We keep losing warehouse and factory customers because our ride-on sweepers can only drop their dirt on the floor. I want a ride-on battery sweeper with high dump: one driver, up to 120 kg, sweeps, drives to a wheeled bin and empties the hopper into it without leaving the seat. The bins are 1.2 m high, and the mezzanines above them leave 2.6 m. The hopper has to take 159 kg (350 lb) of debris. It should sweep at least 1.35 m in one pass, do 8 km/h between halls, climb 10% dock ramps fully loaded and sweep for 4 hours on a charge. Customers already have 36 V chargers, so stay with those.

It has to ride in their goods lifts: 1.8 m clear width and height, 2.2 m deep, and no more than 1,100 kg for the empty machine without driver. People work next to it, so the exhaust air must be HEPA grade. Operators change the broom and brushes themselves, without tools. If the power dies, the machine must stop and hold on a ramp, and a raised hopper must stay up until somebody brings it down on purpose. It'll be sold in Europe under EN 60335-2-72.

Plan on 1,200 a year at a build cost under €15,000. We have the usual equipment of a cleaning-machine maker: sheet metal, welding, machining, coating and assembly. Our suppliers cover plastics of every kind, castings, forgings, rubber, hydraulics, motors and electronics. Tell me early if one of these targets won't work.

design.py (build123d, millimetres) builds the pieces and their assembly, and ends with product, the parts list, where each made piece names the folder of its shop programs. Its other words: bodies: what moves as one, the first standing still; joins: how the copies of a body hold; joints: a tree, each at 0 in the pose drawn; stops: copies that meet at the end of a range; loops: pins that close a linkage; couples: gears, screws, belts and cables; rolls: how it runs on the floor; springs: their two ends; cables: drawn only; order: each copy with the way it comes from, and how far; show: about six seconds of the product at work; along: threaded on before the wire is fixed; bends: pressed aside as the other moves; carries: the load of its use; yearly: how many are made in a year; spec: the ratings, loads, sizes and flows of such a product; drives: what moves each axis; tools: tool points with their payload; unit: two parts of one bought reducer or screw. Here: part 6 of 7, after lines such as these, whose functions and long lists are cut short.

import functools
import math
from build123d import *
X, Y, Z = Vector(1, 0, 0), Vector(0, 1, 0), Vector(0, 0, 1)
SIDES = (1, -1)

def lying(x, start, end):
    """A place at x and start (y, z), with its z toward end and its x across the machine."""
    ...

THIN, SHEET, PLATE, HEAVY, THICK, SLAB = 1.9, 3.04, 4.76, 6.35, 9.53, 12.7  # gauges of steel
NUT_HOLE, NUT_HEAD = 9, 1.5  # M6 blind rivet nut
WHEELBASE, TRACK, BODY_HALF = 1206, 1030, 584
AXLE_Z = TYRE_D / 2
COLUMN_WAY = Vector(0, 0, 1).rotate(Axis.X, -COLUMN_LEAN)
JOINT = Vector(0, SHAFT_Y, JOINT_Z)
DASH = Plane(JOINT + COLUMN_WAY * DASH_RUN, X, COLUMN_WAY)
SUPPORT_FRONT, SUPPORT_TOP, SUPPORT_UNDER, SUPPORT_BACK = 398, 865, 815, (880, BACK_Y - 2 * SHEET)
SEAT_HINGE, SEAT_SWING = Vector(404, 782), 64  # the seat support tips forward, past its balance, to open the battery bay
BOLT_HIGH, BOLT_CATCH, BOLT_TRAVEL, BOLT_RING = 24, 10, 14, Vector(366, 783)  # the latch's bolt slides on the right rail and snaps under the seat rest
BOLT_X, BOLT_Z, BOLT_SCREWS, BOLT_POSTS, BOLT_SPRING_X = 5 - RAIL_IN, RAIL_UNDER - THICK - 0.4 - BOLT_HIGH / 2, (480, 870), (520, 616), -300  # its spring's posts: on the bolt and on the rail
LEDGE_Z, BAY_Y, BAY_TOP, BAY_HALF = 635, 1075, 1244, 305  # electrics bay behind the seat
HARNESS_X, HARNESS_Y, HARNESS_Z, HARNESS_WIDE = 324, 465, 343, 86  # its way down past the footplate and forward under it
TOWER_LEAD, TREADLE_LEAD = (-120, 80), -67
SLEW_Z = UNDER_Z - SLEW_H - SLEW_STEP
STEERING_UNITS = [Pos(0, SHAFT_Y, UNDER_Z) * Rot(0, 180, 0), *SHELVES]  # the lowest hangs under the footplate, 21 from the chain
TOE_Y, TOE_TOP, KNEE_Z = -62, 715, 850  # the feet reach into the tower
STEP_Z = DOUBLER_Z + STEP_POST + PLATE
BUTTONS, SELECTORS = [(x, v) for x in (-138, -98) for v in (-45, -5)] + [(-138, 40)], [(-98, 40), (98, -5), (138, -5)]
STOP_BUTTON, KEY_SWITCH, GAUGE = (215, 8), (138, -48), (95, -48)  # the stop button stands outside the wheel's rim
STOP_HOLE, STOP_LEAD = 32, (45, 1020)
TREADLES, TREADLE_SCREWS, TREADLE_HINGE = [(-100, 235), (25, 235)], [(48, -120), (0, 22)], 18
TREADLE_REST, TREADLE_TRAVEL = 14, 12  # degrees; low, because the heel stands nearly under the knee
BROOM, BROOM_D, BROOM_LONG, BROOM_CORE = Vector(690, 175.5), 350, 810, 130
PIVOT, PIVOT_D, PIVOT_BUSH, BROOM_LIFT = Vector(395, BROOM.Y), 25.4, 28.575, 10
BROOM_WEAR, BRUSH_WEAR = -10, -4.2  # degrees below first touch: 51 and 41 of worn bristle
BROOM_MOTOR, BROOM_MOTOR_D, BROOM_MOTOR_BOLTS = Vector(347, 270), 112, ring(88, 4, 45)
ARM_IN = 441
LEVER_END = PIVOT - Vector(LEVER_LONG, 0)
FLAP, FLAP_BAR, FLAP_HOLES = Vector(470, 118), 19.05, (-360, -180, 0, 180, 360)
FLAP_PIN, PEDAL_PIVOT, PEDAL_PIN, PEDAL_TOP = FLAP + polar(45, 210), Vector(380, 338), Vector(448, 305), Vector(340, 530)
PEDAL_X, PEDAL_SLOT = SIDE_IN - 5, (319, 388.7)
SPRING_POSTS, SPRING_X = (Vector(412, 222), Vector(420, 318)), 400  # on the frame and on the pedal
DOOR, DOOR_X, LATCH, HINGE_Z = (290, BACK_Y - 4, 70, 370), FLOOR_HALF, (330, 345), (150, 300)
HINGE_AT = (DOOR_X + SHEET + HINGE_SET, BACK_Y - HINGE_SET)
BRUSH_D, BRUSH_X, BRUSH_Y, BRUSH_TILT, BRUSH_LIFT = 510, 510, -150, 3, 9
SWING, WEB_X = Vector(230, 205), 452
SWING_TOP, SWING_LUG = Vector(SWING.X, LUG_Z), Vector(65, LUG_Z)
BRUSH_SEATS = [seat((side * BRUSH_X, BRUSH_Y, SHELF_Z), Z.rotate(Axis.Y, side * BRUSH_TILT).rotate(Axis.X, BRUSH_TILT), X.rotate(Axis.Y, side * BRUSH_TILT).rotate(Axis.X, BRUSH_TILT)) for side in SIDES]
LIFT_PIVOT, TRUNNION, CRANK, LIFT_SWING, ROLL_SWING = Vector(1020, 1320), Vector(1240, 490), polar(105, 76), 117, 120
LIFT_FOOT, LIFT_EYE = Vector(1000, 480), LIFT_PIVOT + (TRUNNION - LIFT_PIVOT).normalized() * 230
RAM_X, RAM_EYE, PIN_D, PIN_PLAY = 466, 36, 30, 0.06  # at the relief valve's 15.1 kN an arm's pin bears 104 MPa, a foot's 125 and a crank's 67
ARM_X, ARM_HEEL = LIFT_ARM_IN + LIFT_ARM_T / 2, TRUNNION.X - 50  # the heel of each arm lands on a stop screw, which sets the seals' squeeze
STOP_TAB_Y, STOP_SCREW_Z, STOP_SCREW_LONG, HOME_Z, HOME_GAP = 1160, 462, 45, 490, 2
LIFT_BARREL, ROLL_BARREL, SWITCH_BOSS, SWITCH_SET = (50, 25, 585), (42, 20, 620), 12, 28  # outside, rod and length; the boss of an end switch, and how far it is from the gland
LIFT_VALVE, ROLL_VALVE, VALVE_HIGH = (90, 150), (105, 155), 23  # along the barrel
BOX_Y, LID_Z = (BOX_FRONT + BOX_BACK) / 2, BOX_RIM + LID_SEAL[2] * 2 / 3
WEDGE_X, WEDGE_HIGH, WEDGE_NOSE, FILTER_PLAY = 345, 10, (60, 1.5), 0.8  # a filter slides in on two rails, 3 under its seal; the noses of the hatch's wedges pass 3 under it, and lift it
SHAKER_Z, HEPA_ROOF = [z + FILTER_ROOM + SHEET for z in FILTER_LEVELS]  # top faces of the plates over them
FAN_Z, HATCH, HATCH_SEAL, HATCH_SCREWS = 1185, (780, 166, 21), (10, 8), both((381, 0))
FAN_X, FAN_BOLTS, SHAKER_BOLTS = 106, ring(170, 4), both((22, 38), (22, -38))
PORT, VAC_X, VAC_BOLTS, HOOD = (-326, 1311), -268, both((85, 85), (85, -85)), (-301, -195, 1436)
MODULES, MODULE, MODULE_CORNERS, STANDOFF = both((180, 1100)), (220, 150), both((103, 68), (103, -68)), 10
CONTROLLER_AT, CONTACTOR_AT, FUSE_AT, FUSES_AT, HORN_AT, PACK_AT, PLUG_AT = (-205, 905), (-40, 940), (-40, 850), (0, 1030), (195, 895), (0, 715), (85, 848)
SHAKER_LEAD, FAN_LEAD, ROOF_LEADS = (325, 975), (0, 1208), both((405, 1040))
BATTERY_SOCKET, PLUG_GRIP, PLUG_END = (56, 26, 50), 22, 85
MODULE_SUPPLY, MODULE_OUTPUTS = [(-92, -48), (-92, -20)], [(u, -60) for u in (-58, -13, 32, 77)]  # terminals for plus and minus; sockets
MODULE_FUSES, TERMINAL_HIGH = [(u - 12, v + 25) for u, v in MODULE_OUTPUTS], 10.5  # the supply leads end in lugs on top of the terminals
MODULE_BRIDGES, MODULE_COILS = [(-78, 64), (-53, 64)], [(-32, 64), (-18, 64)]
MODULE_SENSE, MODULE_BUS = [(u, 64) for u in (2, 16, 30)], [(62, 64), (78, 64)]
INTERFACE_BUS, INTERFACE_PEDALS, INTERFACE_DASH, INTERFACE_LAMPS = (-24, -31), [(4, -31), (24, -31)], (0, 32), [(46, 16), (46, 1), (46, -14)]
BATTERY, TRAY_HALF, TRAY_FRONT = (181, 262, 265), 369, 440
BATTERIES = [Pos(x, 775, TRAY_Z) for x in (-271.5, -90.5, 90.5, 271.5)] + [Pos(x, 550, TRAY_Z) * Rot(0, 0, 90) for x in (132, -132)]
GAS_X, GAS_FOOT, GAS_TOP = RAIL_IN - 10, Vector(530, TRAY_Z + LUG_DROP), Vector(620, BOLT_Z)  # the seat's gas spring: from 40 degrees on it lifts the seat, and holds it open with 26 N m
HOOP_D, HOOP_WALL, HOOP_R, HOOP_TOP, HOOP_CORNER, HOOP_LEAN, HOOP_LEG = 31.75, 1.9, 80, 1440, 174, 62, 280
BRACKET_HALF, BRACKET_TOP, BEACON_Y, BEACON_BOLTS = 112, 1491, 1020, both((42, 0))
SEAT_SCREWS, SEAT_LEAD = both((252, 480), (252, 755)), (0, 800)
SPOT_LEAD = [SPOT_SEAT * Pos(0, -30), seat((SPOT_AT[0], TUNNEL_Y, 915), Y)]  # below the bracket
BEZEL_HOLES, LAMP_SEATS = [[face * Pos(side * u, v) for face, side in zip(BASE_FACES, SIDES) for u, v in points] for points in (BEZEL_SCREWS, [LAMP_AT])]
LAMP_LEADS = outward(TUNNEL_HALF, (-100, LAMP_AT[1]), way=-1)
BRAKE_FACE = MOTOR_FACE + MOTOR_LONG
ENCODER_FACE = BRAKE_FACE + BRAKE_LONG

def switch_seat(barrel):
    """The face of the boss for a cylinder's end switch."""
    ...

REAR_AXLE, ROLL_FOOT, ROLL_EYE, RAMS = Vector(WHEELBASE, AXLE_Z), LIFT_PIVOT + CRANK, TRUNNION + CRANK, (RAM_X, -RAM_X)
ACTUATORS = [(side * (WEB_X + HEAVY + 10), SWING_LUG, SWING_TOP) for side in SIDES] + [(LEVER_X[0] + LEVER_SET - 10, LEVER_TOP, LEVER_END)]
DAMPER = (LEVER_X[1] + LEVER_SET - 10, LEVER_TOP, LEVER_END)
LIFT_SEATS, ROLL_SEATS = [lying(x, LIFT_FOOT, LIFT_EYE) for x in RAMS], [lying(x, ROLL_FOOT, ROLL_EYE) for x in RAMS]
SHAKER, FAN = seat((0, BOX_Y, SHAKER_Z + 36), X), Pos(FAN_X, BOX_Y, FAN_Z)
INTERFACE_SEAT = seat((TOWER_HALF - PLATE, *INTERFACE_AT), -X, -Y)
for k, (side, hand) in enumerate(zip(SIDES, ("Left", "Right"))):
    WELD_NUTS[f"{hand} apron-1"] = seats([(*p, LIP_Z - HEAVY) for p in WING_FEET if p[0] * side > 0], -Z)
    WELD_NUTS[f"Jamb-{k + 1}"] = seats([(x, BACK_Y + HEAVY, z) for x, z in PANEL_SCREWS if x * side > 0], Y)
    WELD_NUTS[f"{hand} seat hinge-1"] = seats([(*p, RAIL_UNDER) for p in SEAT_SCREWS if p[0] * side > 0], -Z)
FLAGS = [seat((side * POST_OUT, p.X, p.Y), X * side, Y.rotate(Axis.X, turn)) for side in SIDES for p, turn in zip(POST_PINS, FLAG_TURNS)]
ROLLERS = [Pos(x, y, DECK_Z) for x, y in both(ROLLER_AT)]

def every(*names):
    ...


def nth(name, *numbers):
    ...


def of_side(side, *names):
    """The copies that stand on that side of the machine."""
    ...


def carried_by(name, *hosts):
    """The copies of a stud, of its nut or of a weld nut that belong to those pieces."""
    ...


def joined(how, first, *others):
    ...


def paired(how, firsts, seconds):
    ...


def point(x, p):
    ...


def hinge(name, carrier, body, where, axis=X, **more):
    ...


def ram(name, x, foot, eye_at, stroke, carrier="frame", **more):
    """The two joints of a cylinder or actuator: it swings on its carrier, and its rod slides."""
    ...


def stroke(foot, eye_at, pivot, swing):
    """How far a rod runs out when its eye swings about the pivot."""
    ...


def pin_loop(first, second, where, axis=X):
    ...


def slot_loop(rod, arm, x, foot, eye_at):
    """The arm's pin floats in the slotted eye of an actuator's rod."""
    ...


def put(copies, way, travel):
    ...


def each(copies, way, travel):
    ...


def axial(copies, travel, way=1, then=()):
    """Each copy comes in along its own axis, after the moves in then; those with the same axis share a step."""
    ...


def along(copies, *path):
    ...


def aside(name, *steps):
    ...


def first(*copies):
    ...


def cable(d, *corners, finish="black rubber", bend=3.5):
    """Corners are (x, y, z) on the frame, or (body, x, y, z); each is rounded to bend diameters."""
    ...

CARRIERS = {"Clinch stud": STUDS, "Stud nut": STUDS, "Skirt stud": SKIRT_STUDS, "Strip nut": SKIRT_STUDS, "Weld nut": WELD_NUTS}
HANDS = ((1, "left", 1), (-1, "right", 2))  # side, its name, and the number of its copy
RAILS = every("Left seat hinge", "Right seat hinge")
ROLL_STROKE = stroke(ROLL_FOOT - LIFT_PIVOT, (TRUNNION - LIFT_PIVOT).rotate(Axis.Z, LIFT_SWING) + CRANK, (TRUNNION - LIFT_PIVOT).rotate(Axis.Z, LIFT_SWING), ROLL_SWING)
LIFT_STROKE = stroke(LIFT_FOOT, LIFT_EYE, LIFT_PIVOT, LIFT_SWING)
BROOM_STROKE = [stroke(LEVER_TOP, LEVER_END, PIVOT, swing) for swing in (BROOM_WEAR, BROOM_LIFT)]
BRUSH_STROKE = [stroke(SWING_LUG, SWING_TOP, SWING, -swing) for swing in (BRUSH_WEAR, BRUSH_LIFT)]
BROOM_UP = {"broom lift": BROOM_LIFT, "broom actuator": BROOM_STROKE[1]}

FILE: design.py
ALL_UP = BROOM_UP | {f"{hand} brush {joint}": end for _, hand, _ in HANDS for joint, end in (("lift", BRUSH_LIFT), ("actuator", BRUSH_STROKE[1]))}
SPRING_ENDS = [(lying(SPRING_X, a, b) * Pos(0, 0, 4)).position for a, b in (SPRING_POSTS, SPRING_POSTS[::-1])]

BODIES = {
    "frame": [],
    "carrier": every("Carrier top", "Carrier leg", "Carrier gusset", "Slewing spacer", "Chain wheel", "Slewing inner", "Carrier screw", "Gearbox case", "Drive stator", "Drive screw", "Parking brake", "Brake screw", "Encoder", "Encoder screw"),
    "front wheel": ["Gearbox hub-1", "Tyre-3", "Wheel disc-3", *every("Wheel lock washer")[10:], *every("Wheel bolt")[10:]],
    "drive rotor": ["Drive rotor-1", "Sun gear-1"],
    "steering shaft": ["Steering shaft-1", "Small sprocket-1", "Sprocket pin-1", "Joint yoke-1", "Joint pin-1", *nth("Steering bearing insert", 1, 2), *nth("Grub screw", 1, 2)],
    "joint cross": ["Joint cross-1"],
    "steering wheel": ["Steering column-1", "Steering wheel-1", "Steering wheel pin-1", "Joint yoke-2", "Joint pin-2", *nth("Steering bearing insert", 3, 4), *nth("Grub screw", 3, 4)],
    "travel pedal": ["Treadle-1"],
    "brake pedal": ["Treadle-2"],
    "broom arms": every("Pivot shaft", "Pivot shim", "Pivot collar", "Idler arm", "Drive arm", "Broom lever", "Collar pin", "Idler pin", "Broom bearing", "Broom bearing screw", "Broom motor", "Broom motor screw", "Belt", "Belt plate", "Belt guard", "Plate standoff", "Guard standoff", "Guard sleeve", "Guard screw") + nth("Eye screw", 6, 8),
    "broom": every("Broom core", "Bristle row", "Broom hub", "Broom bearing insert", "Broom pulley") + ["Pulley pin-2", *nth("Grub screw", 5, 6)],
    "broom rotor": ["Broom rotor-1", "Motor pulley-1", "Pulley pin-1"],
    "broom actuator case": ["Actuator-3"],
    "broom actuator rod": ["Actuator rod-3"],
    "damper case": ["Damper-1"],
    "damper rod": ["Damper rod-1"],
    "litter flap": ["Flap bar-1", "Flap lever-1", "Cross skirt-1", "Cross skirt strip-1", "Link screw-1", *every("Flap screw", "Flap float screw", "Cross skirt screw")],
    "flap pedal": ["Flap pedal-1", "Pedal pad-1", "Link screw-2", "Spring post-2"],
    "flap link": ["Flap link-1"],
    "lift arms": every("Lift arm", "Lift arm boss", "Lift arm bush", "Trunnion socket", "Trunnion pin", "Trunnion shaft", "Trunnion shim", "Arm pin", "Tip stop") + nth("Eye clip", 1, 2),
    "hopper": every("Hopper pan", "Hopper roof", "Hopper side", "Hopper hub", "Hopper crank", "Crank pin", "Trunnion bush") + nth("Eye clip", 3, 4),
    "shaker": every("Shaker rotor", "Shaker weight", "Weight screw"),
    "seat": every("Seat support", "Support nut", "Seat", "Armrest", "Seat screw", "Seat sleeve", "Grab handle", "Handle screw", "Left seat hinge", "Right seat hinge", "Latch screw") + ["Latch post-2", "Gas spring screw-1", *carried_by("Weld nut", *RAILS)],
    "seat latch": ["Latch bolt-1", "Latch post-1"],
    "gas spring case": ["Gas spring-1"],
    "gas spring rod": ["Gas spring rod-1"],
    "fan": ["Impeller-1"],
}
# Broom and brush arms lie by their weight on their actuators' rods, which lift them and set how far they sink; above that they float.
JOINTS = [
    hinge("steering", "frame", "carrier", Z * SLEW_Z, Z, range=[-90, 90]),
    hinge("drive wheel", "carrier", "front wheel", Z * AXLE_Z),
    hinge("drive rotor", "carrier", "drive rotor", Z * AXLE_Z),
    hinge("steering shaft", "frame", "steering shaft", JOINT, Z),
    hinge("joint cross", "steering shaft", "joint cross", JOINT),
    hinge("steering wheel", "frame", "steering wheel", JOINT, COLUMN_WAY),
    *[hinge(name, "frame", name, (x, y, STEP_Z + TREADLE_HINGE), range=[0, TREADLE_TRAVEL], holds_by=[f"Treadle-{k}", f"Treadle base-{k}"]) for k, name, (x, y) in zip((1, 2), ("travel pedal", "brake pedal"), TREADLES)],
    hinge("broom lift", "frame", "broom arms", point(0, PIVOT), range=[BROOM_WEAR, BROOM_LIFT], after={"broom actuator": BROOM_STROKE[0]}),
    hinge("broom", "broom arms", "broom", point(0, BROOM)),
    hinge("broom rotor", "broom arms", "broom rotor", point(-ARM_IN, BROOM_MOTOR)),
    *ram("broom actuator", *ACTUATORS[2], BROOM_STROKE, after={"broom lift": BROOM_LIFT}, holds_by=["Actuator-3", "Actuator rod-3"]),
    *ram("damper", *DAMPER, BROOM_STROKE),
    hinge("flap pedal", "frame", "flap pedal", point(PEDAL_X, PEDAL_PIVOT), range=[0, 32], holds_by="hand"),
    hinge("flap link", "flap pedal", "flap link", point(PEDAL_X, PEDAL_PIN)),
    hinge("litter flap", "frame", "litter flap", point(0, FLAP)),
    hinge("hopper lift", "frame", "lift arms", point(0, LIFT_PIVOT), range=[0, LIFT_SWING]),
    hinge("hopper tip", "lift arms", "hopper", point(0, TRUNNION)),
    hinge("shaker", "frame", "shaker", SHAKER.position),
    hinge("seat", "frame", "seat", point(0, SEAT_HINGE), range=[0, SEAT_SWING], after={"seat latch": BOLT_TRAVEL}, holds_by=["Gas spring-1", "Gas spring rod-1"]),
    {"name": "seat latch", "type": "slide", "on": "seat", "moves": "seat latch", "at": [BOLT_X, BOLT_SCREWS[0], BOLT_Z], "axis": list(-Y), "range": [0, BOLT_TRAVEL]},
    *ram("gas spring", GAS_X, GAS_TOP, GAS_FOOT, [0, stroke(GAS_FOOT, GAS_TOP, SEAT_HINGE, SEAT_SWING)], "seat", after={"seat latch": BOLT_TRAVEL}),
    hinge("fan", "frame", "fan", FAN.position, Z),
]
LOOPS = [
    pin_loop("joint cross", "steering wheel", JOINT + DASH.y_dir * 13.5, DASH.y_dir),
    slot_loop("broom actuator rod", "broom arms", *ACTUATORS[2]),
    pin_loop("damper rod", "broom arms", point(DAMPER[0], LEVER_END)),
    pin_loop("flap link", "litter flap", point(PEDAL_X, FLAP_PIN)),
    pin_loop("gas spring rod", "frame", point(GAS_X, GAS_FOOT)),
]
# Ratings at the joint: 1.2 kW at 156 rpm; 0.75 kW at 530 rpm; 1500 N on levers of 85 and 128; 120 bar in two 40 mm bores on a lever of 86 at least, and in the rod side of two 32 mm bores on a lever of 44 at least at full lift, and of 40 at 115 degrees.
# 2.6 l/min lifts the hopper in 23 s. Lift and tip each have two cylinders in parallel, of which the left one is named
# The roll-out cylinders, fully out, keep the hopper level while it rises, and pull in to tip it by 120 degrees. Their slides carry that range
# Interlocks: raising and re-levelling are always allowed, so whichever switch has been lost, an allowed move makes it again. Tipping needs both up switches, lowering both level switches, and sweeping and full speed both home switches.
# The up switches are made in the last 5 mm of the lift cylinders' stroke, from 115 degrees of lift on. There the tipping hopper sinks to 1362 at its lowest; at full lift it sinks to 1385 and pours from 1540.
# The lift cylinders are fully out at full lift, and keep 11 mm of stroke at home, where the arms land on their stop screws.
# Without power the valves are set by their overrides, and the power pack's hand pump, reached under the open seat, levels and lowers the hopper.
DRIVES = [
    {"joint": "drive wheel", "by": ["Drive stator-1", "Drive rotor-1"], "rated": 70, "peak": 430, "speed": 936, "brake": True},
    {"joint": "broom", "by": ["Broom motor-1", "Broom rotor-1"], "rated": 13, "peak": 26, "speed": 3180},
    {"joint": "broom lift", "by": ["Actuator-3", "Actuator rod-3"], "rated": 125, "peak": 125, "speed": 5.3, "brake": True},
    {"joint": "hopper lift", "by": ["Lift cylinder-1", "Lift rod-1"], "rated": 2600, "peak": 2600, "speed": 5, "brake": True},
    {"joint": "hopper tip", "by": ["Roll cylinder-1", "Roll rod-1"], "rated": 520, "peak": 520, "speed": 20, "brake": True, "with": "hopper lift"},
    {"joint": "shaker", "by": ["Shaker motor-1", "Shaker rotor-1"], "rated": 0.19, "peak": 0.6, "speed": 18000},
    {"joint": "fan", "by": ["Fan housing-1", "Impeller-1"], "rated": 0.45, "peak": 0.9, "speed": 72000},
]
for side, hand, k in HANDS:
    shelf = Plane(BRUSH_SEATS[k - 1])
    BODIES |= {
        f"{hand} wheel": of_side(side, "Wheel hub", "Wheel bearing outer") + [f"Tyre-{k}", f"Wheel disc-{k}", *every("Wheel lock washer")[5 * k - 5:5 * k], *every("Wheel bolt")[5 * k - 5:5 * k]],
        f"{hand} brush arm": [f"{hand.title()} brush arm-1", f"Eye screw-{2 * k}", *of_side(side, "Eye nut", "Brush arm boss", "Brush arm bush", "Gear motor", "Gear motor screw")],
        f"{hand} brush": of_side(side, "Gear motor shaft", "Side brush", "Brush pin"),
        f"{hand} brush actuator case": [f"Actuator-{k}"],
        f"{hand} brush actuator rod": [f"Actuator rod-{k}"],
        f"{hand} lift cylinder case": [f"Lift cylinder-{k}", f"Up switch-{k}"],
        f"{hand} lift cylinder rod": [f"Lift rod-{k}"],
        f"{hand} roll-out case": [f"Roll cylinder-{k}", f"Level switch-{k}"],
        f"{hand} roll-out rod": [f"Roll rod-{k}"],
        f"{hand} door": [f"Broom door-{k}", f"Side skirt-{k + 2}", f"Side skirt strip-{k + 2}", *carried_by("Skirt stud", f"Broom door-{k}"), *carried_by("Strip nut", f"Broom door-{k}"), *of_side(side, "Hinge socket")],
        f"{hand} door knob": [f"Door knob-{k}"],
        f"{hand} roller": [f"Corner roller-{k}"],
    }
    JOINTS += [
        hinge(f"{hand} wheel", "frame", f"{hand} wheel", point(side * TRACK / 2, REAR_AXLE)),
        hinge(f"{hand} brush lift", "frame", f"{hand} brush arm", point(side * WEB_X, SWING), -X, range=[BRUSH_WEAR, BRUSH_LIFT], after={f"{hand} brush actuator": BRUSH_STROKE[0]}),
        hinge(f"{hand} brush", f"{hand} brush arm", f"{hand} brush", shelf.origin, shelf.z_dir * -side),
        *ram(f"{hand} brush actuator", *ACTUATORS[k - 1], BRUSH_STROKE, after={f"{hand} brush lift": BRUSH_LIFT}, holds_by=[f"Actuator-{k}", f"Actuator rod-{k}"]),
        *ram(f"{hand} lift cylinder", side * RAM_X, LIFT_FOOT, LIFT_EYE, [0, LIFT_STROKE]),
        *ram(f"{hand} roll-out", side * RAM_X, ROLL_FOOT, ROLL_EYE, [ROLL_STROKE, 0], after={"hopper lift": LIFT_SWING}, holds_by=[f"Roll cylinder-{k}", f"Roll rod-{k}"]),
        hinge(f"{hand} door", "frame", f"{hand} door", (side * HINGE_AT[0], HINGE_AT[1], HINGE_Z[0]), Z * side, range=[0, 112], lifts_off=True, after={f"{hand} door knob": 2520}),
        {"name": f"{hand} door knob", "type": "screw", "on": "frame", "moves": f"{hand} door knob", "at": [side * DOOR_X, *LATCH], "axis": list(X * side), "pitch": 1, "range": [0, 2520], "comes_out": True},
        hinge(f"{hand} roller", "frame", f"{hand} roller", ROLLERS[k - 1].position, Z),
    ]
    LOOPS += [
        slot_loop(f"{hand} brush actuator rod", f"{hand} brush arm", *ACTUATORS[k - 1]),
        pin_loop(f"{hand} lift cylinder rod", "lift arms", point(side * RAM_X, LIFT_EYE)),
        pin_loop(f"{hand} roll-out rod", "hopper", point(side * RAM_X, ROLL_EYE)),
    ]
    DRIVES += [
        {"joint": f"{hand} brush", "by": [f"Gear motor-{k}", f"Gear motor shaft-{k}"], "rated": 9, "peak": 22, "speed": 540},
        {"joint": f"{hand} brush lift", "by": [f"Actuator-{k}", f"Actuator rod-{k}"], "rated": 190, "peak": 190, "speed": 3.5, "brake": True},
    ]

# All welds are MIG, except the stainless hopper's, which are TIG. Studs are pressed in and nuts welded on before coating, and masked.
# Screws in tapped steel, shoulder screws and set screws go in with thread locker; axle and wheel bolts have wedge-locking washers instead.
# Bushes, spring pins and studs are sold oversize, and drawn at the size of their holes
JOINS = [
    *joined("weld", "Footplate-1", every("Side plate", "Drive side plate", "Nose", "Corner nose", "Left apron", "Right apron", "Wing rib", "Cross bar", "Lug", "Heel panel", "Seat post", "Tower", "Floor doubler")),
    *joined("weld", "Heel panel-1", every("Seat post")),
    *joined("weld", "Tower-1", every("Bearing shelf", "Floor doubler")),
    *joined("weld", "Bulkhead-1", "Broom wrap-1", "Bay wall-1"),
    *joined("weld", "Carrier top-1", every("Carrier leg", "Carrier gusset")),
    *joined("weld", "Carrier leg-1", every("Carrier gusset")),
    *joined("weld", "Hoop-1", "Back panel-1", "Beacon bracket-1"),
    *joined("weld", "Filter box-1", every("Filter box back", "Filter shelf", "Shaker frame", "Fan plate")),
    *joined("weld", "Filter box back-1", every("Filter shelf", "Shaker frame", "Fan plate")),
    *joined("weld", "Shaker frame-1", "Shaker bar-1"),
    *paired("weld", nth("Filter shelf", 1, 1, 2, 2), every("Filter rail")),
    *paired("weld", every("Filter rail"), every("Filter guide")),
    *paired("weld", nth("Filter hatch", 1, 1, 2, 2), every("Filter wedge")),
    *joined("weld", "Battery tray-1", "Battery frame-1", "Battery stop-1", "Gas spring lug-1"),
    *paired("glue", every("Hold-down bar"), every("Hold-down pad")),
    *[join for name, how in (("Clinch stud", "press"), ("Skirt stud", "press"), ("Weld nut", "weld")) for host in CARRIERS[name] for join in joined(how, host, carried_by(name, host))],
    *joined("weld", "Box lid-1", "Exhaust hood-1"),
    *joined("glue", "Box lid-1", every("Lid seal")),
    *joined("weld", "Flap bar-1", "Flap lever-1"),
    *joined("weld", "Hopper pan-1", "Hopper roof-1"),
    *paired("weld", every("Pivot collar"), every("Idler arm", "Drive arm", "Broom lever")),
    *paired("press", every("Collar pin", "Idler pin"), nth("Pivot collar", 2, 3, 4, 1)),  # the idler's pin is held by its sprung ball and pulls out by hand
    *paired("snap", every("Grommet"), ["Footplate-1", *nth("Post cheek", 1, 1, 2, 2)]),
    *[join for host, *names in (("Bay wall-1", "Roof grommet"), ("Filter box-1", "Fan grommet", "Shaker grommet"), ("Footplate-1", "Edge trim"), ("Foot board-1", "Pedal grommet"), ("Tower-1", "Lamp grommet", "Tower grommet"), ("Beacon bracket-1", "Beacon grommet"), ("Cross bar-2", "Slot liner")) for join in joined("snap", host, every(*names))],
    *joined("press", "Pivot shaft-1", every("Collar pin")),
    *joined("press", "Steering shaft-1", "Sprocket pin-1", "Joint pin-1"),
    *joined("press", "Steering column-1", "Joint pin-2", "Steering wheel pin-1"),
    *paired("press", every("Sprocket pin", "Joint pin", "Steering wheel pin"), every("Small sprocket", "Joint yoke", "Steering wheel")),
    *paired("weld", every("Post pin"), every("Pin flag")),
    *paired("press", every("Pulley pin") * 2, ["Broom rotor-1", "Broom hub-2", "Motor pulley-1", "Broom pulley-1"]),
    *joined("press", "Drive rotor-1", "Sun gear-1"),  # sits on the motor's keyed shaft, whose key isn't drawn
    *paired("press", nth("Hopper prop", 1, 1, 2, 2), every("Prop pin")),  # held by their sprung balls, and pulled out by hand
    *paired("glue", every("Hopper seal", "Duct seal", "Filter seal", "Hatch seal", "Floor mat"), ["Seal frame-1", "Filter box back-1", "Shaker frame-1", "Filter shelf-3", *every("Filter hatch"), "Footplate-1", "Footplate-1"]),
    *joined("rests", "Battery tray-1", every("Battery")),
    *joined("crimp", "Cowl-1", every("Cowl nut")),
    *joined("crimp", "Cowl base-1", every("Base nut")),
    *joined("crimp", "Left shroud-1", of_side(1, "Shroud nut")),
    *joined("crimp", "Right shroud-1", of_side(-1, "Shroud nut")),
    *joined("crimp", "Seat support-1", every("Support nut")),
    *joined("snap", "Spotlight-1", every("Spot lens")),
    *joined("snap", "Cowl base-1", every("Head lamp")),
    *joined("press", "Wand vacuum-1", "Hose cuff-1"),
    *joined("snap", "Wand-1", every("Wand clip")),
]
for side, hand, k in HANDS:
    title, plate = hand.title(), every("Side plate", "Drive side plate")[k - 1]
    JOINS += [
        *joined("weld", plate, every("Cross bar", "Broom wrap", "Seal frame", "Bulkhead"), nth("Wing rib", k, k + 2), f"{title} fender-1", f"Post cheek-{k}", f"Jamb-{k}", f"Stub axle-{k}", f"Stub pin-{k}"),
        *joined("weld", f"{title} post-1", f"{title} fender-1", f"Post cap-{k}", f"Jamb-{k}", f"Post cheek-{k}", of_side(side, "Long sleeve")),
        *joined("weld", f"Post cheek-{k}", f"{title} fender-1", f"Post cap-{k}", "Bay wall-1", of_side(side, "Short sleeve")),
        *joined("weld", f"{title} apron-1", nth("Wing rib", k, k + 2)),
        *joined("weld", f"Axle doubler-{k}", plate, f"Stub axle-{k}", f"{title} fender-1"),
        *joined("weld", f"Jamb-{k}", f"Seat rest-{k}"),
        *joined("weld", f"{title} fender-1", of_side(side, "Hinge pin", "Stop tab", "Prop block")),
        *joined("weld", f"Broom door-{k}", of_side(side, "Hinge socket")),
        *joined("weld", f"{title} brush arm-1", f"Brush arm boss-{k}"),
        *joined("weld", f"Hopper side-{k}", "Hopper pan-1", "Hopper roof-1", f"Hopper hub-{k}"),
        *joined("weld", f"Hopper crank-{k}", f"Hopper hub-{k}", f"Crank pin-{k}"),
        *joined("weld", f"Lift arm-{k}", f"Lift arm boss-{k}", f"Trunnion socket-{k}", f"Arm pin-{k}", f"Tip stop-{k}"),
        *joined("weld", f"{title} roller arm-1", f"{title} wing-1", f"Roller tab-{k}"),
        *joined("press", f"Wheel hub-{k}", of_side(side, "Wheel bearing outer")),
        *joined("press", f"Brush arm boss-{k}", of_side(side, "Brush arm bush")),
        *joined("press", f"Lift arm boss-{k}", of_side(side, "Lift arm bush")),
        *joined("press", plate, f"Pivot bush-{k}"),
        *joined("press", f"Hopper hub-{k}", f"Trunnion bush-{k}"),
        *joined("press", f"Trunnion pin-{k}", f"Trunnion socket-{k}", "Trunnion shaft-1"),
        *joined("press", f"Brush pin-{k}", f"Side brush-{k}"),  # held by its sprung ball
    ]
JOINS += paired("snap", every("Stub clip", "Eye clip"), every("Stub pin", "Arm pin", "Crank pin"))


def fitted(name, *hosts, travel=22, then=()):
    """Nuts come from the front, studs from behind their sheet."""
    return axial(carried_by(name, *hosts), travel, -1 if name.endswith("stud") else 1, then)


def with_fittings(name, host, way, travel):
    """The piece gets its studs or weld nuts on the bench, and then goes in."""
    return aside(f"{host} with {name}s".lower(), first(host), fitted(name, host)) + put(f"@{host} with {name}s".lower(), way, travel)


def sides(steps):
    """The same steps on the left and on the right."""
    return [step for side, hand, k in HANDS for step in steps(side, hand.title(), k)]


ORDER = [
    # the frame is welded and coated
    *first("Footplate-1"),
    *put(every("Side plate", "Drive side plate"), -Z, 700),
    *put(every("Cross bar"), -Z, 350), *put(every("Lug"), -Z, 350),
    *each(every("Nose", "Corner nose"), -Y, 150), *put(every("Left apron", "Right apron"), -Z, 150), *fitted("Weld nut", "Nose-1", "Left apron-1", "Right apron-1"), *put(every("Wing rib"), -Z, 150),
    *aside("wrap", first("Broom wrap-1"), fitted("Clinch stud", "Broom wrap-1"), fitted("Skirt stud", "Broom wrap-1")), *put("@wrap", -Z, 450), *with_fittings("Skirt stud", "Seal frame-1", -Z, 600), *put("Bulkhead-1", Z, 300),
    *axial(every("Stub axle"), 30), *sides(lambda side, _, k: put(f"Axle doubler-{k}", X * side, 120)), *axial(every("Stub pin"), 15),
    *put(every("Left fender", "Right fender"), Z, 600), *put(every("Prop block"), Z, 30),
    *sides(lambda side, hand, k: aside(f"cheek {k}", first(f"Post cheek-{k}"), axial(of_side(side, "Short sleeve"), 20)) + put(f"@cheek {k}", Z, 250)
           + aside(f"post {k}", first(f"{hand} post-1"), axial(of_side(side, "Long sleeve"), 60)) + put(f"@post {k}", X * side, 200)), *put(every("Stop tab"), Z, 50),
    *with_fittings("Clinch stud", "Bay wall-1", Z, 850), *sides(lambda side, _, k: with_fittings("Weld nut", f"Jamb-{k}", -Y, 50)), *put(every("Seat rest"), -Y, 50), *with_fittings("Weld nut", "Post cap-1", Z, 60), *put("Post cap-2", Z, 60),
    *put("Tower-1", Z, 50), *put("Floor doubler-1", Y, 320), *each(every("Bearing shelf"), Y, 320), *put(every("Seat post"), Z, 50), *put("Heel panel-1", Z, 450), *put(every("Hinge pin"), -Y, 30),
    *axial(every("Pivot bush"), 20), *axial(every("Hopper seal"), 30), *axial(every("Grommet", "Roof grommet", "Tower grommet", "Lamp grommet", "Slot liner", "Edge trim"), 25),
    # wheels, drive unit and steering
    *sides(lambda side, _, k: aside(f"hub {k}", first(f"Wheel hub-{k}"), put([f"Wheel bearing outer-{k}", f"Wheel bearing inner-{k}"], X * -side, 25), put(f"Hub spacer-{k}", X * side, 75), put([f"Wheel bearing outer-{k + 2}", f"Wheel bearing inner-{k + 2}"], X * side, 25)) + put(f"@hub {k}", X * side, 100) + put(f"Axle washer-{k}", X * side, 15) + put(f"Axle lock washer-{k}", X * side, 15) + put(f"Axle bolt-{k}", X * side, 30) + put([f"Tyre-{k}", f"Wheel disc-{k}"], X * side, 130)),
    *axial(every("Wheel lock washer")[:10], 15), *axial(every("Wheel bolt")[:10], 30),
    *aside("drive unit", first("Carrier top-1"), put("Carrier leg-1", -Z, 30), put("Carrier gusset-1", Y, 30), put("Carrier gusset-2", -Y, 30), put("Slewing spacer-1", Z, 20), put("Chain wheel-1", Z, 20), put("Slewing spacer-2", Z, 20), put(every("Slewing outer", "Slewing inner"), Z, 20), axial(every("Carrier screw"), 60),
           aside("drive motor", first("Drive stator-1", "Drive rotor-1"), put("Sun gear-1", -X, 30)),  # the gear is pressed on with the shaft's bare tail on the anvil
           put(every("Gearbox case", "Gearbox hub"), -X, 30), put("@drive motor", X, 60), axial(every("Drive screw"), 45), put("Parking brake-1", X, 60), axial(every("Brake screw"), 50), put("Encoder-1", X, 20), axial(every("Encoder screw"), 12),
           put(["Tyre-3", "Wheel disc-3"], -X, 120), axial(every("Wheel lock washer")[10:], 15), axial(every("Wheel bolt")[10:], 30)),

    *put(["Steering bearing-1", "Steering bearing insert-1"], -Z, 380), *[step for k in (2, 3, 4) for step in along([f"Steering bearing-{k}", f"Steering bearing insert-{k}"], Plane(STEERING_UNITS[k - 1]).z_dir * 12, Y * 320)],
    *axial(every("Steering bearing screw")[:2], 380), *axial(every("Steering bearing screw")[2:4], 55, then=[Y * 320]), *axial(every("Steering bearing screw")[4:], 32, then=[DASH.y_dir * 120, Y * 300]),
    *axial(every("Steering bearing nut")[:4], 20, then=[X * 20, Y * 320]), *axial(every("Steering bearing nut")[4:], 15, then=[DASH.y_dir * 120, Y * 300]),
    *put(every("Joint yoke", "Joint cross"), Y, 320), *put("Steering shaft-1", -Z, 600), *put("Steering column-1", COLUMN_WAY, 260), *axial(every("Joint pin"), 40, then=[Y * 320]), *axial(every("Grub screw")[:1], 100, then=[Z * -380]), *axial(every("Grub screw")[1:4], 300),
    *put("Small sprocket-1", -Z, 380), *axial(every("Sprocket pin"), 90, then=[Z * -380]),
    *put("@drive unit", -Z, 400), *axial(every("Slewing screw"), 45, then=[Y * 320]), {"put": ["Chain-1"], "in_place": "opened"},
    # litter flap, broom and its lift
    *aside("flap", first("Flap bar-1"), put("Flap lever-1", X, 20), put("Cross skirt-1", -Y, 20), put("Cross skirt strip-1", -Y, 20), axial(every("Cross skirt screw"), 25)),
    *put("Flap pedal-1", -Z, 560), *axial(every("Pedal screw"), 25, then=[Z * -360]), *put("@flap", -Z, 150), *axial(every("Flap screw", "Flap float screw"), 32),
    *along("Flap link-1", X * -15, Y * -40, Z * -330), *axial(every("Link screw"), 21, then=[Y * -40, Z * -330]), *axial(every("Pedal pad"), 10), *axial(every("Spring post"), 22, then=[Z * -340]), *along("Pedal spring-1", X * -30, Z * -340),
    *put("Cross skirt-2", -Y, 20), *put("Cross skirt strip-2", -Y, 20), *put("Flap seal-1", Y, 20), *put("Cross skirt strip-3", Y, 20), *fitted("Strip nut", "Seal frame-1", "Broom wrap-1"),
    *sides(lambda side, _, k: aside(f"cover {k}", first(f"Broom cover-{k}"), fitted("Skirt stud", f"Broom cover-{k}"), axial([f"Side skirt-{k}"], 20), axial([f"Side skirt strip-{k}"], 20), fitted("Strip nut", f"Broom cover-{k}"))),
    *put(every("Broom core", "Bristle row"), -Z, 380), *put("Broom hub-2", -X, 60), *put("@cover 2", -X, 110), *axial(every("Broom cover screw"), 15),
    *[step for k in (1, 2) for step in aside(f"lever {k}", first(f"Broom lever-{k}"), put(f"Pivot collar-{k + 2}", X, 40)) + put(f"@lever {k}", -Z, 220)],
    *put("Pivot shaft-1", X, 960), *axial(every("Pivot shim"), 50),
    *aside("idler arm", first("Idler arm-1"), put("Pivot collar-1", X, 40), put(["Broom bearing-1", "Broom bearing insert-1"], X, 10), axial(of_side(1, "Broom bearing screw"), 25)),
    *aside("idler", first("Broom hub-1"), put("@cover 1", X, 110), put("@idler arm", X, 90), axial(["Grub screw-5"], 20, then=[Y * 30])), *put("@idler", X, 200), *axial(every("Cover knob"), 15),
    *aside("drive arm", first("Drive arm-1"), put("Pivot collar-2", -X, 40), put(["Broom bearing-2", "Broom bearing insert-2"], -X, 10), axial(of_side(-1, "Broom bearing screw"), 25)), *along("@drive arm", X * -72.6, Z * -360), *axial(["Grub screw-6"], 20, then=[Y * 30]),
    *put(every("Collar pin"), -Z, 50), *axial(every("Idler pin"), 55),
    *along(every("Broom motor", "Broom rotor"), X * 100, Y * -30, Z * -350), *axial(every("Broom motor screw"), 50, then=[Z * -360]),
    *axial(every("Plate standoff"), 20), *put("Belt plate-1", -X, 24), *axial(every("Guard standoff"), 20),
    *axial(every("Broom pulley"), 40), *axial(every("Motor pulley"), 40), *axial(every("Pulley pin"), 40), {"put": ["Belt-1"], "in_place": "wound"}, *along("Belt guard-1", X * -23, Z * -320), *axial(every("Guard sleeve"), 15), *axial(every("Guard screw"), 15),
    *put(["Actuator-3", "Actuator rod-3"], -X, 50), *put(every("Damper", "Damper rod"), -X, 40), *axial(every("Eye screw")[4:6], 56, then=[Z * -380]), *axial(every("Eye screw")[6:], 35, then=[Z * -380]),
    # side brushes
    *sides(lambda side, hand, k: aside(f"brush arm {k}", first(f"{hand} brush arm-1"), put(f"Brush arm boss-{k}", X * side, 40), axial(of_side(side, "Brush arm bush"), 20), put([f"Gear motor-{k}", f"Gear motor shaft-{k}"], Plane(BRUSH_SEATS[k - 1]).z_dir, 60), axial(of_side(side, "Gear motor screw"), 20)) + along(f"@brush arm {k}", X * side * 45, Z * -380)),
    *axial(every("Stub clip"), 10),
    *sides(lambda side, _, k: along([f"Actuator-{k}", f"Actuator rod-{k}"], X * side * 33, Z * -380)), *axial(every("Eye screw")[:4], 35), *axial(every("Eye nut"), 10, then=[Y * -60, Z * -380]), *axial(every("Side brush"), 60, -1), *axial(every("Brush pin"), 50),
    # filter box
    *aside("filter box", first("Filter box-1"), fitted("Clinch stud", "Filter box-1"), *[aside(f"shelf {k}", first(f"Filter shelf-{k}"), *[put(nth(name, 2 * k - 1, 2 * k), Z, 20) for name in ("Filter rail", "Filter guide")]) + put(f"@shelf {k}", Y, 330) for k in (1, 2)], put("Filter shelf-3", Y, 330), with_fittings("Clinch stud", "Fan plate-1", Y, 330),
           aside("shaker frame", first("Shaker frame-1"), put("Shaker bar-1", -Z, 20), fitted("Clinch stud", "Shaker frame-1")), put("@shaker frame", Y, 330), with_fittings("Weld nut", "Filter box back-1", Y, 330),
           along(every("Filter seal"), Z * -20, Y * 330), axial(every("Duct seal"), 20),
           aside("shaker", first("Shaker motor-1", "Shaker rotor-1"), put("Shaker weight-1", X, 25), axial(every("Weight screw"), 12)), along("@shaker", Z * 120, Y * 330), fitted("Stud nut", "Shaker frame-1", travel=130, then=[Y * 330]),
           put(every("Fan housing", "Impeller"), Z, 230), fitted("Stud nut", "Fan plate-1", travel=230), aside("panel filter", first("Pre-filter-1"), put("Panel filter-1", Z, 20)), *[along(copy, Z * (PLATE - WEDGE_HIGH), Y * 340) for copy in ("@panel filter", "HEPA filter-1")],
           *[aside(f"hatch {k}", first(f"Filter hatch-{k}"), put(nth("Filter wedge", 2 * k - 1, 2 * k), -Y, 20), put(f"Hatch seal-{k}", -Y, 330)) + put(f"@hatch {k}", Y, 330) for k in (1, 2)], axial(every("Hatch screw"), 15),
           aside("lid", first("Box lid-1"), fitted("Weld nut", "Box lid-1"), put("Exhaust hood-1", Z, 20), put(every("Lid seal"), -Z, 20), put(every("Wand vacuum", "Bag door"), -Z, 60), axial(every("Vacuum screw"), 15)), put("@lid", Z, 220), axial(every("Lid screw", "Bag screw"), 20)),
    *put("@filter box", Y, 480), *fitted("Stud nut", "Filter box-1", travel=200), *axial(every("Fan grommet", "Shaker grommet"), 15), *axial(every("Hose cuff"), 40),
    # hopper and lift
    *aside("hopper", first("Hopper pan-1"), put("Hopper roof-1", Z, 60), sides(lambda side, _, k: put(f"Hopper side-{k}", X * side, 20) + put(f"Hopper hub-{k}", X * side, 50) + put(f"Hopper crank-{k}", X * side, 20) + put(f"Crank pin-{k}", X * side, 15)), axial(every("Trunnion bush"), 35), put("Trunnion shaft-1", X, 1060), axial(every("Trunnion shim"), 100, -1),
           sides(lambda side, _, k: put([f"Roll cylinder-{k}", f"Roll rod-{k}"], X * side, 60) + axial([f"Eye clip-{k + 2}", f"Level switch-{k}"], 15)
                 + aside(f"arm {k}", first(f"Lift arm-{k}"), put(f"Lift arm boss-{k}", X * -side, 100), put(f"Trunnion socket-{k}", X * -side, 100), axial([f"Arm pin-{k}", f"Tip stop-{k}"], 20), axial(of_side(side, "Lift arm bush"), 30), put([f"Lift cylinder-{k}", f"Lift rod-{k}"], X * -side, 60), axial([f"Eye clip-{k}", f"Up switch-{k}"], 15))
                 + put(f"@arm {k}", X * side, 110)), put(every("Trunnion pin"), Y, 55)),
    *sides(lambda side, _, k: aside(f"stop {k}", first(f"Stop screw-{k}"), put(f"Stop nut-{k}", Y, 45)) + put(f"@stop {k}", -Y, 40)), *axial(every("Home switch"), 35), *put("@hopper", Y, 650), *put(every("Boss shim"), Y, 110),
    *[step for k, flag in enumerate(FLAGS, 1) for step in aside(f"pin {k}", first(f"Post pin-{k}"), axial([f"Pin flag-{k}"], 15)) + put(f"@pin {k}", Plane(flag).z_dir, 130)], *axial(every("Flag screw"), 15),
    *put(every("Hopper prop"), Z, 40), *axial(every("Prop pin"), 50),
    # electrics
    *put(every("Power pack", "Propel controller", "Contactor", "Fuse holder", "Fuse block", "Horn"), -Y, 200), *put(every("Battery socket", "Battery plug"), -Y, 200), *fitted("Stud nut", "Bay wall-1", travel=200),
    *axial(every("Standoff")[:-4], 200), *axial(every("Power module"), 200), *axial(every("Board screw")[:-4] + every("Cover post"), 200), *axial(every("Module cover"), 200), *axial(every("Module cover screw"), 200),
    *axial(every("Board post"), 15, then=[Y * 220]), *aside("foot board", first("Foot board-1"), axial(every("Pedal grommet"), 15)), *along("@foot board", Z * 5, Y * 75, Z * 430, Y * 300), *put(every("Floor mat"), Z, 10),
    *[step for copies in (every("Standoff")[-4:], every("Interface board"), every("Board screw")[-4:]) for step in axial(copies, 30, then=[Y * 320])],
    *aside("tray", first("Battery tray-1"), put(every("Battery frame", "Gas spring lug"), Z, 200), with_fittings("Weld nut", "Battery stop-1", Z, 200)), *put("@tray", Z, 20), *fitted("Stud nut", "Broom wrap-1", travel=210, then=[Y * -60]), *each(every("Battery"), Z, 450),
    *[step for k in (1, 2) for step in aside(f"hold-down {k}", first(f"Hold-down bar-{k}"), put(f"Hold-down pad-{k}", -Z, 20)) + along(f"@hold-down {k}", Y * 13, Z * 60)], *axial(every("Hold-down bolt"), 45),
    # doors and dust shroud
    *sides(lambda side, _, k: aside(f"door {k}", first(f"Broom door-{k}"), put(of_side(side, "Hinge socket"), X * side, 20), fitted("Skirt stud", f"Broom door-{k}"), axial([f"Side skirt-{k + 2}"], 20), axial([f"Side skirt strip-{k + 2}"], 20), fitted("Strip nut", f"Broom door-{k}")) + along(f"@door {k}", Z * 28, Y * -15, X * side * 80)), *axial(every("Door knob"), 12),
    *aside("dust shroud", first("Centre deck-1"), put("Centre skirt-1", Y, 20), put("Backing strip-1", Y, 20),
           sides(lambda side, hand, k: aside(f"wing {k}", first(f"{hand} wing-1"), aside(f"roller arm {k}", first(f"{hand} roller arm-1"), put(f"Roller tab-{k}", X * side, 70)), put(f"@roller arm {k}", Z, 20), aside(f"roller {k}", first(f"Roller sleeve-{k}"), put(f"Corner roller-{k}", Z, 70)), put(f"@roller {k}", X * side, 80), axial([f"Roller bolt-{k}"], 85), axial([f"Roller nut-{k}"], 15),
                                             put(f"{hand} skirt-1", -Z, 60), put(f"Front clamp strip-{k}", -Y, 20), put(f"Side clamp strip-{k}", X * side, 30)) + put(f"@wing {k}", -Y, 40)),
           put(every("Joint strip"), -Y, 10), axial(every("Skirt screw"), 30), axial(every("Skirt nut"), 18)),
    *put("@dust shroud", Z, 1300), *axial(every("Deck screw"), 20),
    # bodywork
    *aside("back panel", first("Back panel-1"), put("Hoop-1", Y, 20), put("Beacon bracket-1", -Y, 150), axial(every("Beacon grommet"), 15), put(every("Beacon base", "Beacon lens"), Z, 20), axial(every("Beacon screw"), 20)), *put("@back panel", -Y, 60), *axial(every("Panel screw"), 20),
    *aside("seat", first("Seat support-1"), axial(every("Support nut"), 20), put(every("Seat sleeve"), Z, 55), put(every("Seat", "Armrest"), -Y, 100), [step for rail in RAILS for step in with_fittings("Weld nut", rail, -Z, 20)],
           sides(lambda side, _, k: axial(of_side(side, "Seat screw"), 75, then=[X * side * 150])), axial(every("Grab handle"), 10), axial(every("Handle screw"), 28),
           put("Latch bolt-1", X, 20), axial(every("Latch screw", "Latch post"), 40), put("Latch spring-1", -Z, 30), put(every("Gas spring", "Gas spring rod"), -Z, 40), axial(["Gas spring screw-1"], 40)),
    *along("@seat", Y * -12, Z * 1000), *axial(every("Seat pivot screw"), 40, then=[Y * -120, Z * 800]), *axial(["Gas spring screw-2"], 80),
    *sides(lambda side, hand, k: aside(f"shroud {k}", first(f"{hand} shroud-1"), axial(of_side(side, "Shroud nut"), 20)) + put(f"@shroud {k}", X * side, 260)), *axial(every("Shroud screw")[:4], 28), *axial(every("Shroud screw")[4:], 250),
    *axial(every("Wand clip"), 10), *axial(every("Clip screw", "Facet screw", "Post screw"), 28), *put("Wand-1", -Y, 60), *axial(every("Mirror"), 15),
    *aside("cowl base", first("Cowl base-1"), axial(every("Base nut"), 20), put(every("Lamp bezel"), -Y, 30), axial(every("Bezel screw"), 15), axial(every("Head lamp"), 30)), *put("@cowl base", -Y, 400), *axial(every("Base screw"), 400),
    *aside("cowl", first("Cowl-1"), axial(every("Cowl nut"), 20), axial(every("Spot bracket"), 30), axial(every("Spot screw"), 40), axial(every("Spotlight"), 40), axial(every("Aim screw"), 14), axial(every("Spot lens"), 15), axial(every("Badge"), 20), axial(every("Badge screw"), 12)), *put("@cowl", -Y, 400),
    *put("Tower cover-1", Y, 220), *axial(every("Tower screw"), 28), *axial(every("Board post screw"), 20, then=[Y * 200]),
    *[step for k in (1, 2) for step in along([f"Treadle base-{k}", f"Treadle-{k}"], Z * 30, Y * 110)], *axial(every("Treadle screw"), 80, then=[Y * 110, Z * 900]),
    *aside("dash", first("Dash panel-1"), axial(every("Push button", "Selector", "Stop button", "Key switch", "Gauge"), 45), axial(every("Control nut"), 45)), *put("@dash", COLUMN_WAY, 130), *axial(every("Dash screw"), 28),
    *put("Steering wheel-1", COLUMN_WAY, 60), *axial(every("Steering wheel pin"), 55),
]

# Cables and hoses
# 36 V, 150 A: batteries, battery plug, main fuse, contactor, then the propel controller and, through a 70 A fuse each, the screw terminals of the power modules (59 A each with everything on).
# The battery plug isolates the pack. It is pulled and put into the separate charger's lead, so nothing on the machine can run while it charges. There is no mains on the machine.
# 36 V, keyed: 5 A fuse, key switch, stop button, then the plus of the contactor's coil and the controller's key input, which passes it on to the interface board. The stop button so cuts all drives and sets the brake.
# The coil's minus goes to the controller's driver (1 A). At key-on the controller charges its own and the modules' capacitors from the key input, through its precharge resistor, and only then closes the contactor; it drops it on a fault, and doesn't start if the tips have welded.
# 5 V, 0.5 A: made on each board for its logic, the pedals, the actuators' potentiometers and the CAN bus. 12 V, 0.5 A: made on each module for the gates.
# Propel controller: drive motor (150 A peak), contactor (0.4 A), parking brake (0.7 A), encoder, seat switch, and both pedals' switches, which are wired through to it: it drives only while the travel switch is made, and brakes when the brake switch opens.
# Each module fuses its own outputs: 7.5 A (1 mm2 leads), 40 A and 40 A (6 mm2), 5 A (0.75 mm2), and 5 A for bridges, coils and switches (0.75 mm2). Currents are the motors' inputs.
# Left module: left side brush (4.2 A), fan (21 A), power pack (28 A), shaker (2.1 A); bridges: left brush actuator, horn; coils: roll-out valve; inputs: left home, up and level switches.
# Right module: right side brush (4.2 A), broom (26 A, 52 at most), wand vacuum (25 A), beacon; bridges: right brush and broom actuators; coils: lift valve; inputs: right home, up and level switches.
# Interface board: both pedals, buttons, selectors, gauge, spotlight and head lamps.
LANE_Y, MOUTH_Z, RED, HOSE = 978, 792, "red rubber", "#1c1c1c rubber"


def socket(module, where, lane=0, rise=0):
    """From a module's socket down out of its cover, to the lane in front of the bay's units."""
    x, z = MODULES[module][0] + where[0], MODULES[module][1] + where[1]
    y, foot = 1022 + lane / 4, MODULES[module][1] - MODULE[1] / 2
    return [(x, BAY_Y - STANDOFF - 1.6 - rise, z), (x, y, z), (x, y, foot - 22), (x, LANE_Y + lane, foot - 45)]


def stud_way(unit, u, v, high, lane=0):
    return [(unit[0] + u, BAY_Y - high, unit[1] + v), (unit[0] + u, LANE_Y + lane, unit[1] + v)]


def fuse(way, outgoing):
    return stud_way(FUSES_AT, 24 * way - 24, 18 if outgoing else -18, 32)


def from_socket(u):
    """From the battery socket up, and out to the lane."""
    x, z = PLUG_AT[0] + u, PLUG_AT[1] + BATTERY_SOCKET[1] / 2
    return [(x, BAY_Y - 16, z), (x, BAY_Y - 16, z + 65), (x, LANE_Y, z + 65)]


def chute(start, side, lane):
    """Out of the bay, over the batteries inside the seat's rails, and down to run forward under the footplate."""
    x, (u, y, _) = side * (HARNESS_X + 13 * (lane - 2.5)), start[-1]
    inner, outer, z = side * (230 + 11 * lane), side * (280 + 11 * lane), MOUTH_Z - 30
    return [*start, (u, y, MOUTH_Z), (u, 880, MOUTH_Z), (inner, 640, z), (inner, HARNESS_Y, z), (outer, HARNESS_Y, 680), (x, HARNESS_Y, 540), (x, HARNESS_Y, HARNESS_Z)]


def forward(start, side, lane):
    """On through the cross bar."""
    way = chute(start, side, lane)
    return [*way, (way[-1][0], 105 - 8 * lane, HARNESS_Z)]


def behind_the_toes(x):
    """Forward under the foot board, and up between the tower cover and the steering shaft."""
    return [(x, TOE_Y - 14, STEP_Z - 32), (x, TOE_Y - 14, TOE_TOP + 100)]


def up_the_tower(u, v):
    x, y = TOWER_LEAD[0] + u, TOWER_LEAD[1] + v
    return [(x, y, HARNESS_Z), (x, y, STEP_Z - 32), *behind_the_toes(x)]


def stop_lead(shift):
    """From the stop button through the cowl's hollow into the tower."""
    (u, v), (y, z) = STOP_BUTTON, STOP_LEAD
    return [*[DASH.from_local_coords((u, v + shift, w)) for w in (NUT_HEAD + SHEET - 40, -70)], (u, y + shift, z), (130, y + shift, z)]


def interface(where):
    """Into a socket of the interface board."""
    return [(INTERFACE_SEAT * Pos(*where, rise)).position for rise in (70, STANDOFF + 1.6)]


def tail(control, shift=0):
    """From the back of a dash control to below the column."""
    x = control[0] + shift
    return [DASH.from_local_coords(p) for p in ((x, control[1], NUT_HEAD + SHEET - 40), (x, control[1], -48), (x * 0.8, 75, -48), (x * 0.8, 150, -110))]


def post(battery, plus):
    return (BATTERIES[battery] * Pos(*((55, 100) if plus else (-55, -100)), BATTERY[2] + 18)).position


def hose(side, k):
    """From the valve block to the side of the bay."""
    x, y, z = side * (8 + 18 * (k % 2)), 1002 + 16 * k, 800 + 12 * (k % 2)
    return [(x, y, PACK_AT[1] + 52), (x, y, z), (side * 330, y, z)]


def steered(lift, end):
    """A loop to the drive unit, with slack for 90 degrees each way."""
    return [(385, -20, 280 + lift), ("carrier", 330, -120, 275 + lift), ("carrier", 200, -100, 275 + lift), ("carrier", end[0], end[1], 275 + lift), ("carrier", *end)]


def port(body, place, *points):
    return [(body, *(place * Pos(*p)).position) for p in points]


def into_switch(barrel):
    """The last bend of the lead to a cylinder's switch."""
    _, y, z = switch_seat(barrel).position
    return [(0, y - 55, z - 52), (0, y - 55, z), (0, y - 30, z)]


B_PLUS, B_MINUS, PHASES = [stud_way(CONTROLLER_AT, u, -45, 66, -8) for u in (52, 26, -26)]
SIGNALS = [stud_way(CONTROLLER_AT, u, 42, 70) for u in range(-30, 31, 10)]
FUSE_IN, FUSE_OUT = stud_way(FUSE_AT, 24, 0, 32), stud_way(FUSE_AT, -24, 0, 32)
CABLES = [
    *[cable(9, post(a, True), post(a, True) + Z * 38, post(b, False) + Z * 38, post(b, False), finish=RED) for a, b in ((0, 5), (5, 4), (4, 3), (3, 2), (2, 1))],
    cable(10, *stud_way(PLUG_AT, 13, 0, PLUG_END, -22), (98, 956, 780), (60, 900, 770), (-35.5, 875, 760), post(1, True), finish=RED),
    cable(10, *stud_way(PLUG_AT, -13, 0, PLUG_END, -22), (72, 956, 780), (20, 930, 775), (-200, 930, 770), (-326.5, 760, 745), (-326.5, 675, 745), post(0, False)),
    cable(10, *from_socket(-13), *FUSE_IN[::-1], finish=RED),
    cable(10, *from_socket(13), (20, LANE_Y - 16, 895), *B_MINUS[::-1]),
    cable(10, *FUSE_OUT, *stud_way(CONTACTOR_AT, -14, -28, 60)[::-1], finish=RED),
    cable(10, *stud_way(CONTACTOR_AT, -14, 28, 60, -8), *B_PLUS[::-1], finish=RED),
    *[cable(7, *stud_way(CONTACTOR_AT, 14, 28, 60), *fuse(way, False)[::-1], finish=RED) for way in (0, 2)],
    *[cable(7, *start, *socket(k, terminal, lane, TERMINAL_HIGH)[::-1], finish=colour) for k in (0, 1) for start, terminal, lane, colour in zip((fuse(2 - 2 * k, True), B_MINUS), MODULE_SUPPLY, (20, -10), (RED, "black rubber"))],
    cable(4, *FUSE_OUT, (-80, LANE_Y, 990), *fuse(1, False)[::-1], finish=RED),
    cable(4, *socket(0, MODULE_BRIDGES[1], 12), *stud_way(HORN_AT, 0, 0, 42, 12)[::-1]),
    cable(4, *SIGNALS[0], *socket(1, MODULE_BUS[0])[::-1]),
    cable(4, *socket(1, MODULE_BUS[1], 18), *socket(0, MODULE_BUS[0], 18)[::-1]),
    cable(4, *stud_way(CONTACTOR_AT, 14, 0, 60, 10), *SIGNALS[5][::-1]),  # the coil's minus, to its driver
    cable(4, *stud_way(CONTACTOR_AT, 14, -28, 60, 16), *SIGNALS[6][::-1], finish=RED),  # keyed plus, from the coil's terminal to the key input
    # drive unit
    cable(15, *chute([PHASES[0], (PHASES[0][0], 962, 860), (-120, 966, 815), (150, 966, 805)], 1, 5)[:3], *chute([(260, 966, 0)], 1, 5)[2:], (356.5, 110, HARNESS_Z), *steered(12, (152, 0, 236))),
    cable(5, *forward([*SIGNALS[1], (220, LANE_Y, 947)], 1, 3), *steered(-4, (BRAKE_FACE + 27, 0, AXLE_Z + 55))),
    cable(5, *forward([*SIGNALS[2], (230, LANE_Y - 7, 947)], 1, 2), *steered(-11, (ENCODER_FACE + 9, 0, AXLE_Z + 19))),
    # brushes and their lifts
    cable(10, *chute(socket(1, MODULE_OUTPUTS[1]), -1, 0), (-280, 400, 352), (-130, 400, 340), ("broom arms", -120, BROOM_MOTOR.X, 285), ("broom arms", 235 - ARM_IN, BROOM_MOTOR.X, 285)),
    cable(5, *chute([*socket(1, MODULE_BRIDGES[1], -12), (130, LANE_Y - 12, 980)], 1, 0), (285, 420, 350), (110, 400, 350), (100, LEVER_END.X - 35, 298), ("broom actuator case", ACTUATORS[2][0] - 20, LEVER_END.X - 35, 298)),
    *[lead for k, side in enumerate(SIDES) for lead in (
        cable(7, *forward(socket(k, MODULE_OUTPUTS[0]), side, 1), (side * 340, 50, 262), (side * 510, 75, 262), *port(f"{HANDS[k][1]} brush arm", BRUSH_SEATS[k], (0, 225, 41), (0, 170, 41))),
        cable(5, *forward(socket(k, MODULE_BRIDGES[0], -12), side, 4), (side * 390, 40, 285), (ACTUATORS[k][0], 40, 285), (f"{HANDS[k][1]} brush actuator case", ACTUATORS[k][0], SWING_LUG.X + 23, 285)))],
    # filter box, hydraulics, beacon, seat
    *[cable(10, *socket(k, MODULE_OUTPUTS[1 + k], 12), (side * 50, 990, 980), (side * 5.5, 1010, 1120), (side * 5.5, 1020, FAN_LEAD[1]), (side * 5.5, 1160, FAN_LEAD[1]), (end + side * -54, BOX_Y, z), (end, BOX_Y, z))
      for k, (side, end, z) in enumerate(((1, FAN_X - 46, FAN_Z + 110), (-1, VAC_X + 100, FAN_LEAD[1])))],
    cable(5, *socket(0, MODULE_OUTPUTS[3], 10), (SHAKER_LEAD[0], 990, SHAKER_LEAD[1]), (SHAKER_LEAD[0], 1170, SHAKER_LEAD[1]), (-70, 1170, SHAKER_LEAD[1]), (-80, BOX_Y, SHAKER_Z + 36), (-45, BOX_Y, SHAKER_Z + 36)),
    cable(10, *socket(0, MODULE_OUTPUTS[2], -6), (120, 966, 945), (-110, 966, 945), (-110, 985, 850), (-110, 1017, 810), (-110, 1017, PACK_AT[1] + 52)),
    *[cable(4, *socket(k, where, -14), (side * (12 + 14 * j), LANE_Y - 14, 900), (side * (12 + 14 * j), 978, 800), (side * (12 + 14 * j), 978, PACK_AT[1] + 52)) for k, side in enumerate(SIDES) for j, where in enumerate(MODULE_COILS)],
    *[lead for k, (side, hand, _) in enumerate(HANDS) for lead in (
        cable(4, *socket(k, MODULE_SENSE[0], 6), (side * 385, 986, 900), (side * 385, 986, 696), (side * 515, 986, 696), (side * 515, 1060, 560), (side * ARM_X, 1090, HOME_Z), (side * ARM_X, STOP_TAB_Y - 30, HOME_Z)),
        cable(4, *socket(k, MODULE_SENSE[1], 10), (side * 378, 986, 900), (side * 378, 986, 704), (side * 488, 986, 704), *port(f"{hand} lift cylinder case", LIFT_SEATS[k], (side * 20, -32, 300), (0, -32, 440), *into_switch(LIFT_BARREL))),
        cable(4, *socket(k, MODULE_SENSE[2], 14), (side * 412, 1000, 980), (side * 412, 1040, 1100), (side * 412, 1040, 1400), (side * 412, 1075, 1440), *port(f"{hand} roll-out case", ROLL_SEATS[k], (side * -50, -24, 70), (side * -50, -20, 165), (0, -26, 210), (0, -26, 490), *into_switch(ROLL_BARREL))))],
    cable(4, *socket(1, MODULE_OUTPUTS[3], -3), (-225, 975, 990), (-225, 975, 1180), (-232, 975, 1262), (-258, 990, 1270), (-168, 986, HOOP_TOP), (0, 986, HOOP_TOP), (0, BEACON_Y, 1465), (0, BEACON_Y, BRACKET_TOP + 14)),
    cable(4, *SIGNALS[3], (-200, LANE_Y, MOUTH_Z), (-100, 860, MOUTH_Z), (-100, 470, MOUTH_Z), (-50, 455, 760), ("seat", 0, 480, SUPPORT_UNDER - 6), ("seat", *SEAT_LEAD, SUPPORT_UNDER - 16), ("seat", *SEAT_LEAD, SUPPORT_TOP + 4)),
    # steering tower
    cable(7, *forward(SIGNALS[4], -1, 2), *up_the_tower(0, -5), *interface(INTERFACE_BUS)),
    cable(4, *forward([*fuse(1, True), (-110, LANE_Y - 8, 1000)], -1, 3), *up_the_tower(-6, 5), (-100, 80, 900), *tail(KEY_SWITCH, -5)[::-1], finish=RED),
    cable(4, *tail(KEY_SWITCH, 5)[:3], *stop_lead(2.5)[::-1], finish=RED),
    cable(4, *forward(stud_way(CONTACTOR_AT, 14, -28, 60, -6), -1, 5), *up_the_tower(6, 5), (-90, 60, 900), (60, 50, 1000), *stop_lead(-2.5)[::-1], finish=RED),
    *[cable(5, (x, y + TREADLE_LEAD, STEP_Z + 3), (x, y + TREADLE_LEAD, STEP_Z - 32), (95 + 10 * k, 100, STEP_Z - 32), *behind_the_toes(95 + 10 * k), *interface(INTERFACE_PEDALS[k])) for k, (x, y) in enumerate(TREADLES)],
    *[cable(3, *tail(control), (50, 80, 937), *interface((INTERFACE_DASH[0] + 4 * k - 16, INTERFACE_DASH[1]))) for k, control in enumerate([*BUTTONS, *SELECTORS, GAUGE])],
    cable(4, (SPOT_LEAD[0] * Pos(0, 0, 17.5)).position, (SPOT_LEAD[0] * Pos(0, 0, -16)).position, SPOT_LEAD[1].position - Y * 12, SPOT_LEAD[1].position + Y * 40, (70, -40, 905), *interface(INTERFACE_LAMPS[0])),
    *[cable(4, (lamp * Pos(0, 0, THIN - 22)).position, (lamp.position.X - side * 7, *tuple(lead.position)[1:]), lead.position - X * side * 42, (side * 136, TOE_Y - 14, 540), behind_the_toes(side * 136)[1], *interface(where)) for lamp, lead, where, side in zip(LAMP_SEATS, LAMP_LEADS, INTERFACE_LAMPS[1:], SIDES)],
    # hydraulic hoses, two to each cylinder
    *[cable(9, *hose(side, j), (side * 390, 986, 786 + 10 * j), (side * (470 + 8 * j), 986, 786 + 10 * j), *port(f"{hand} lift cylinder case", LIFT_SEATS[k - 1], *[(side * (20 * j - 10), -37, LIFT_VALVE[1] + rise) for rise in (50, 0)]), finish=HOSE)
      for side, hand, k in HANDS for j in (0, 1)],
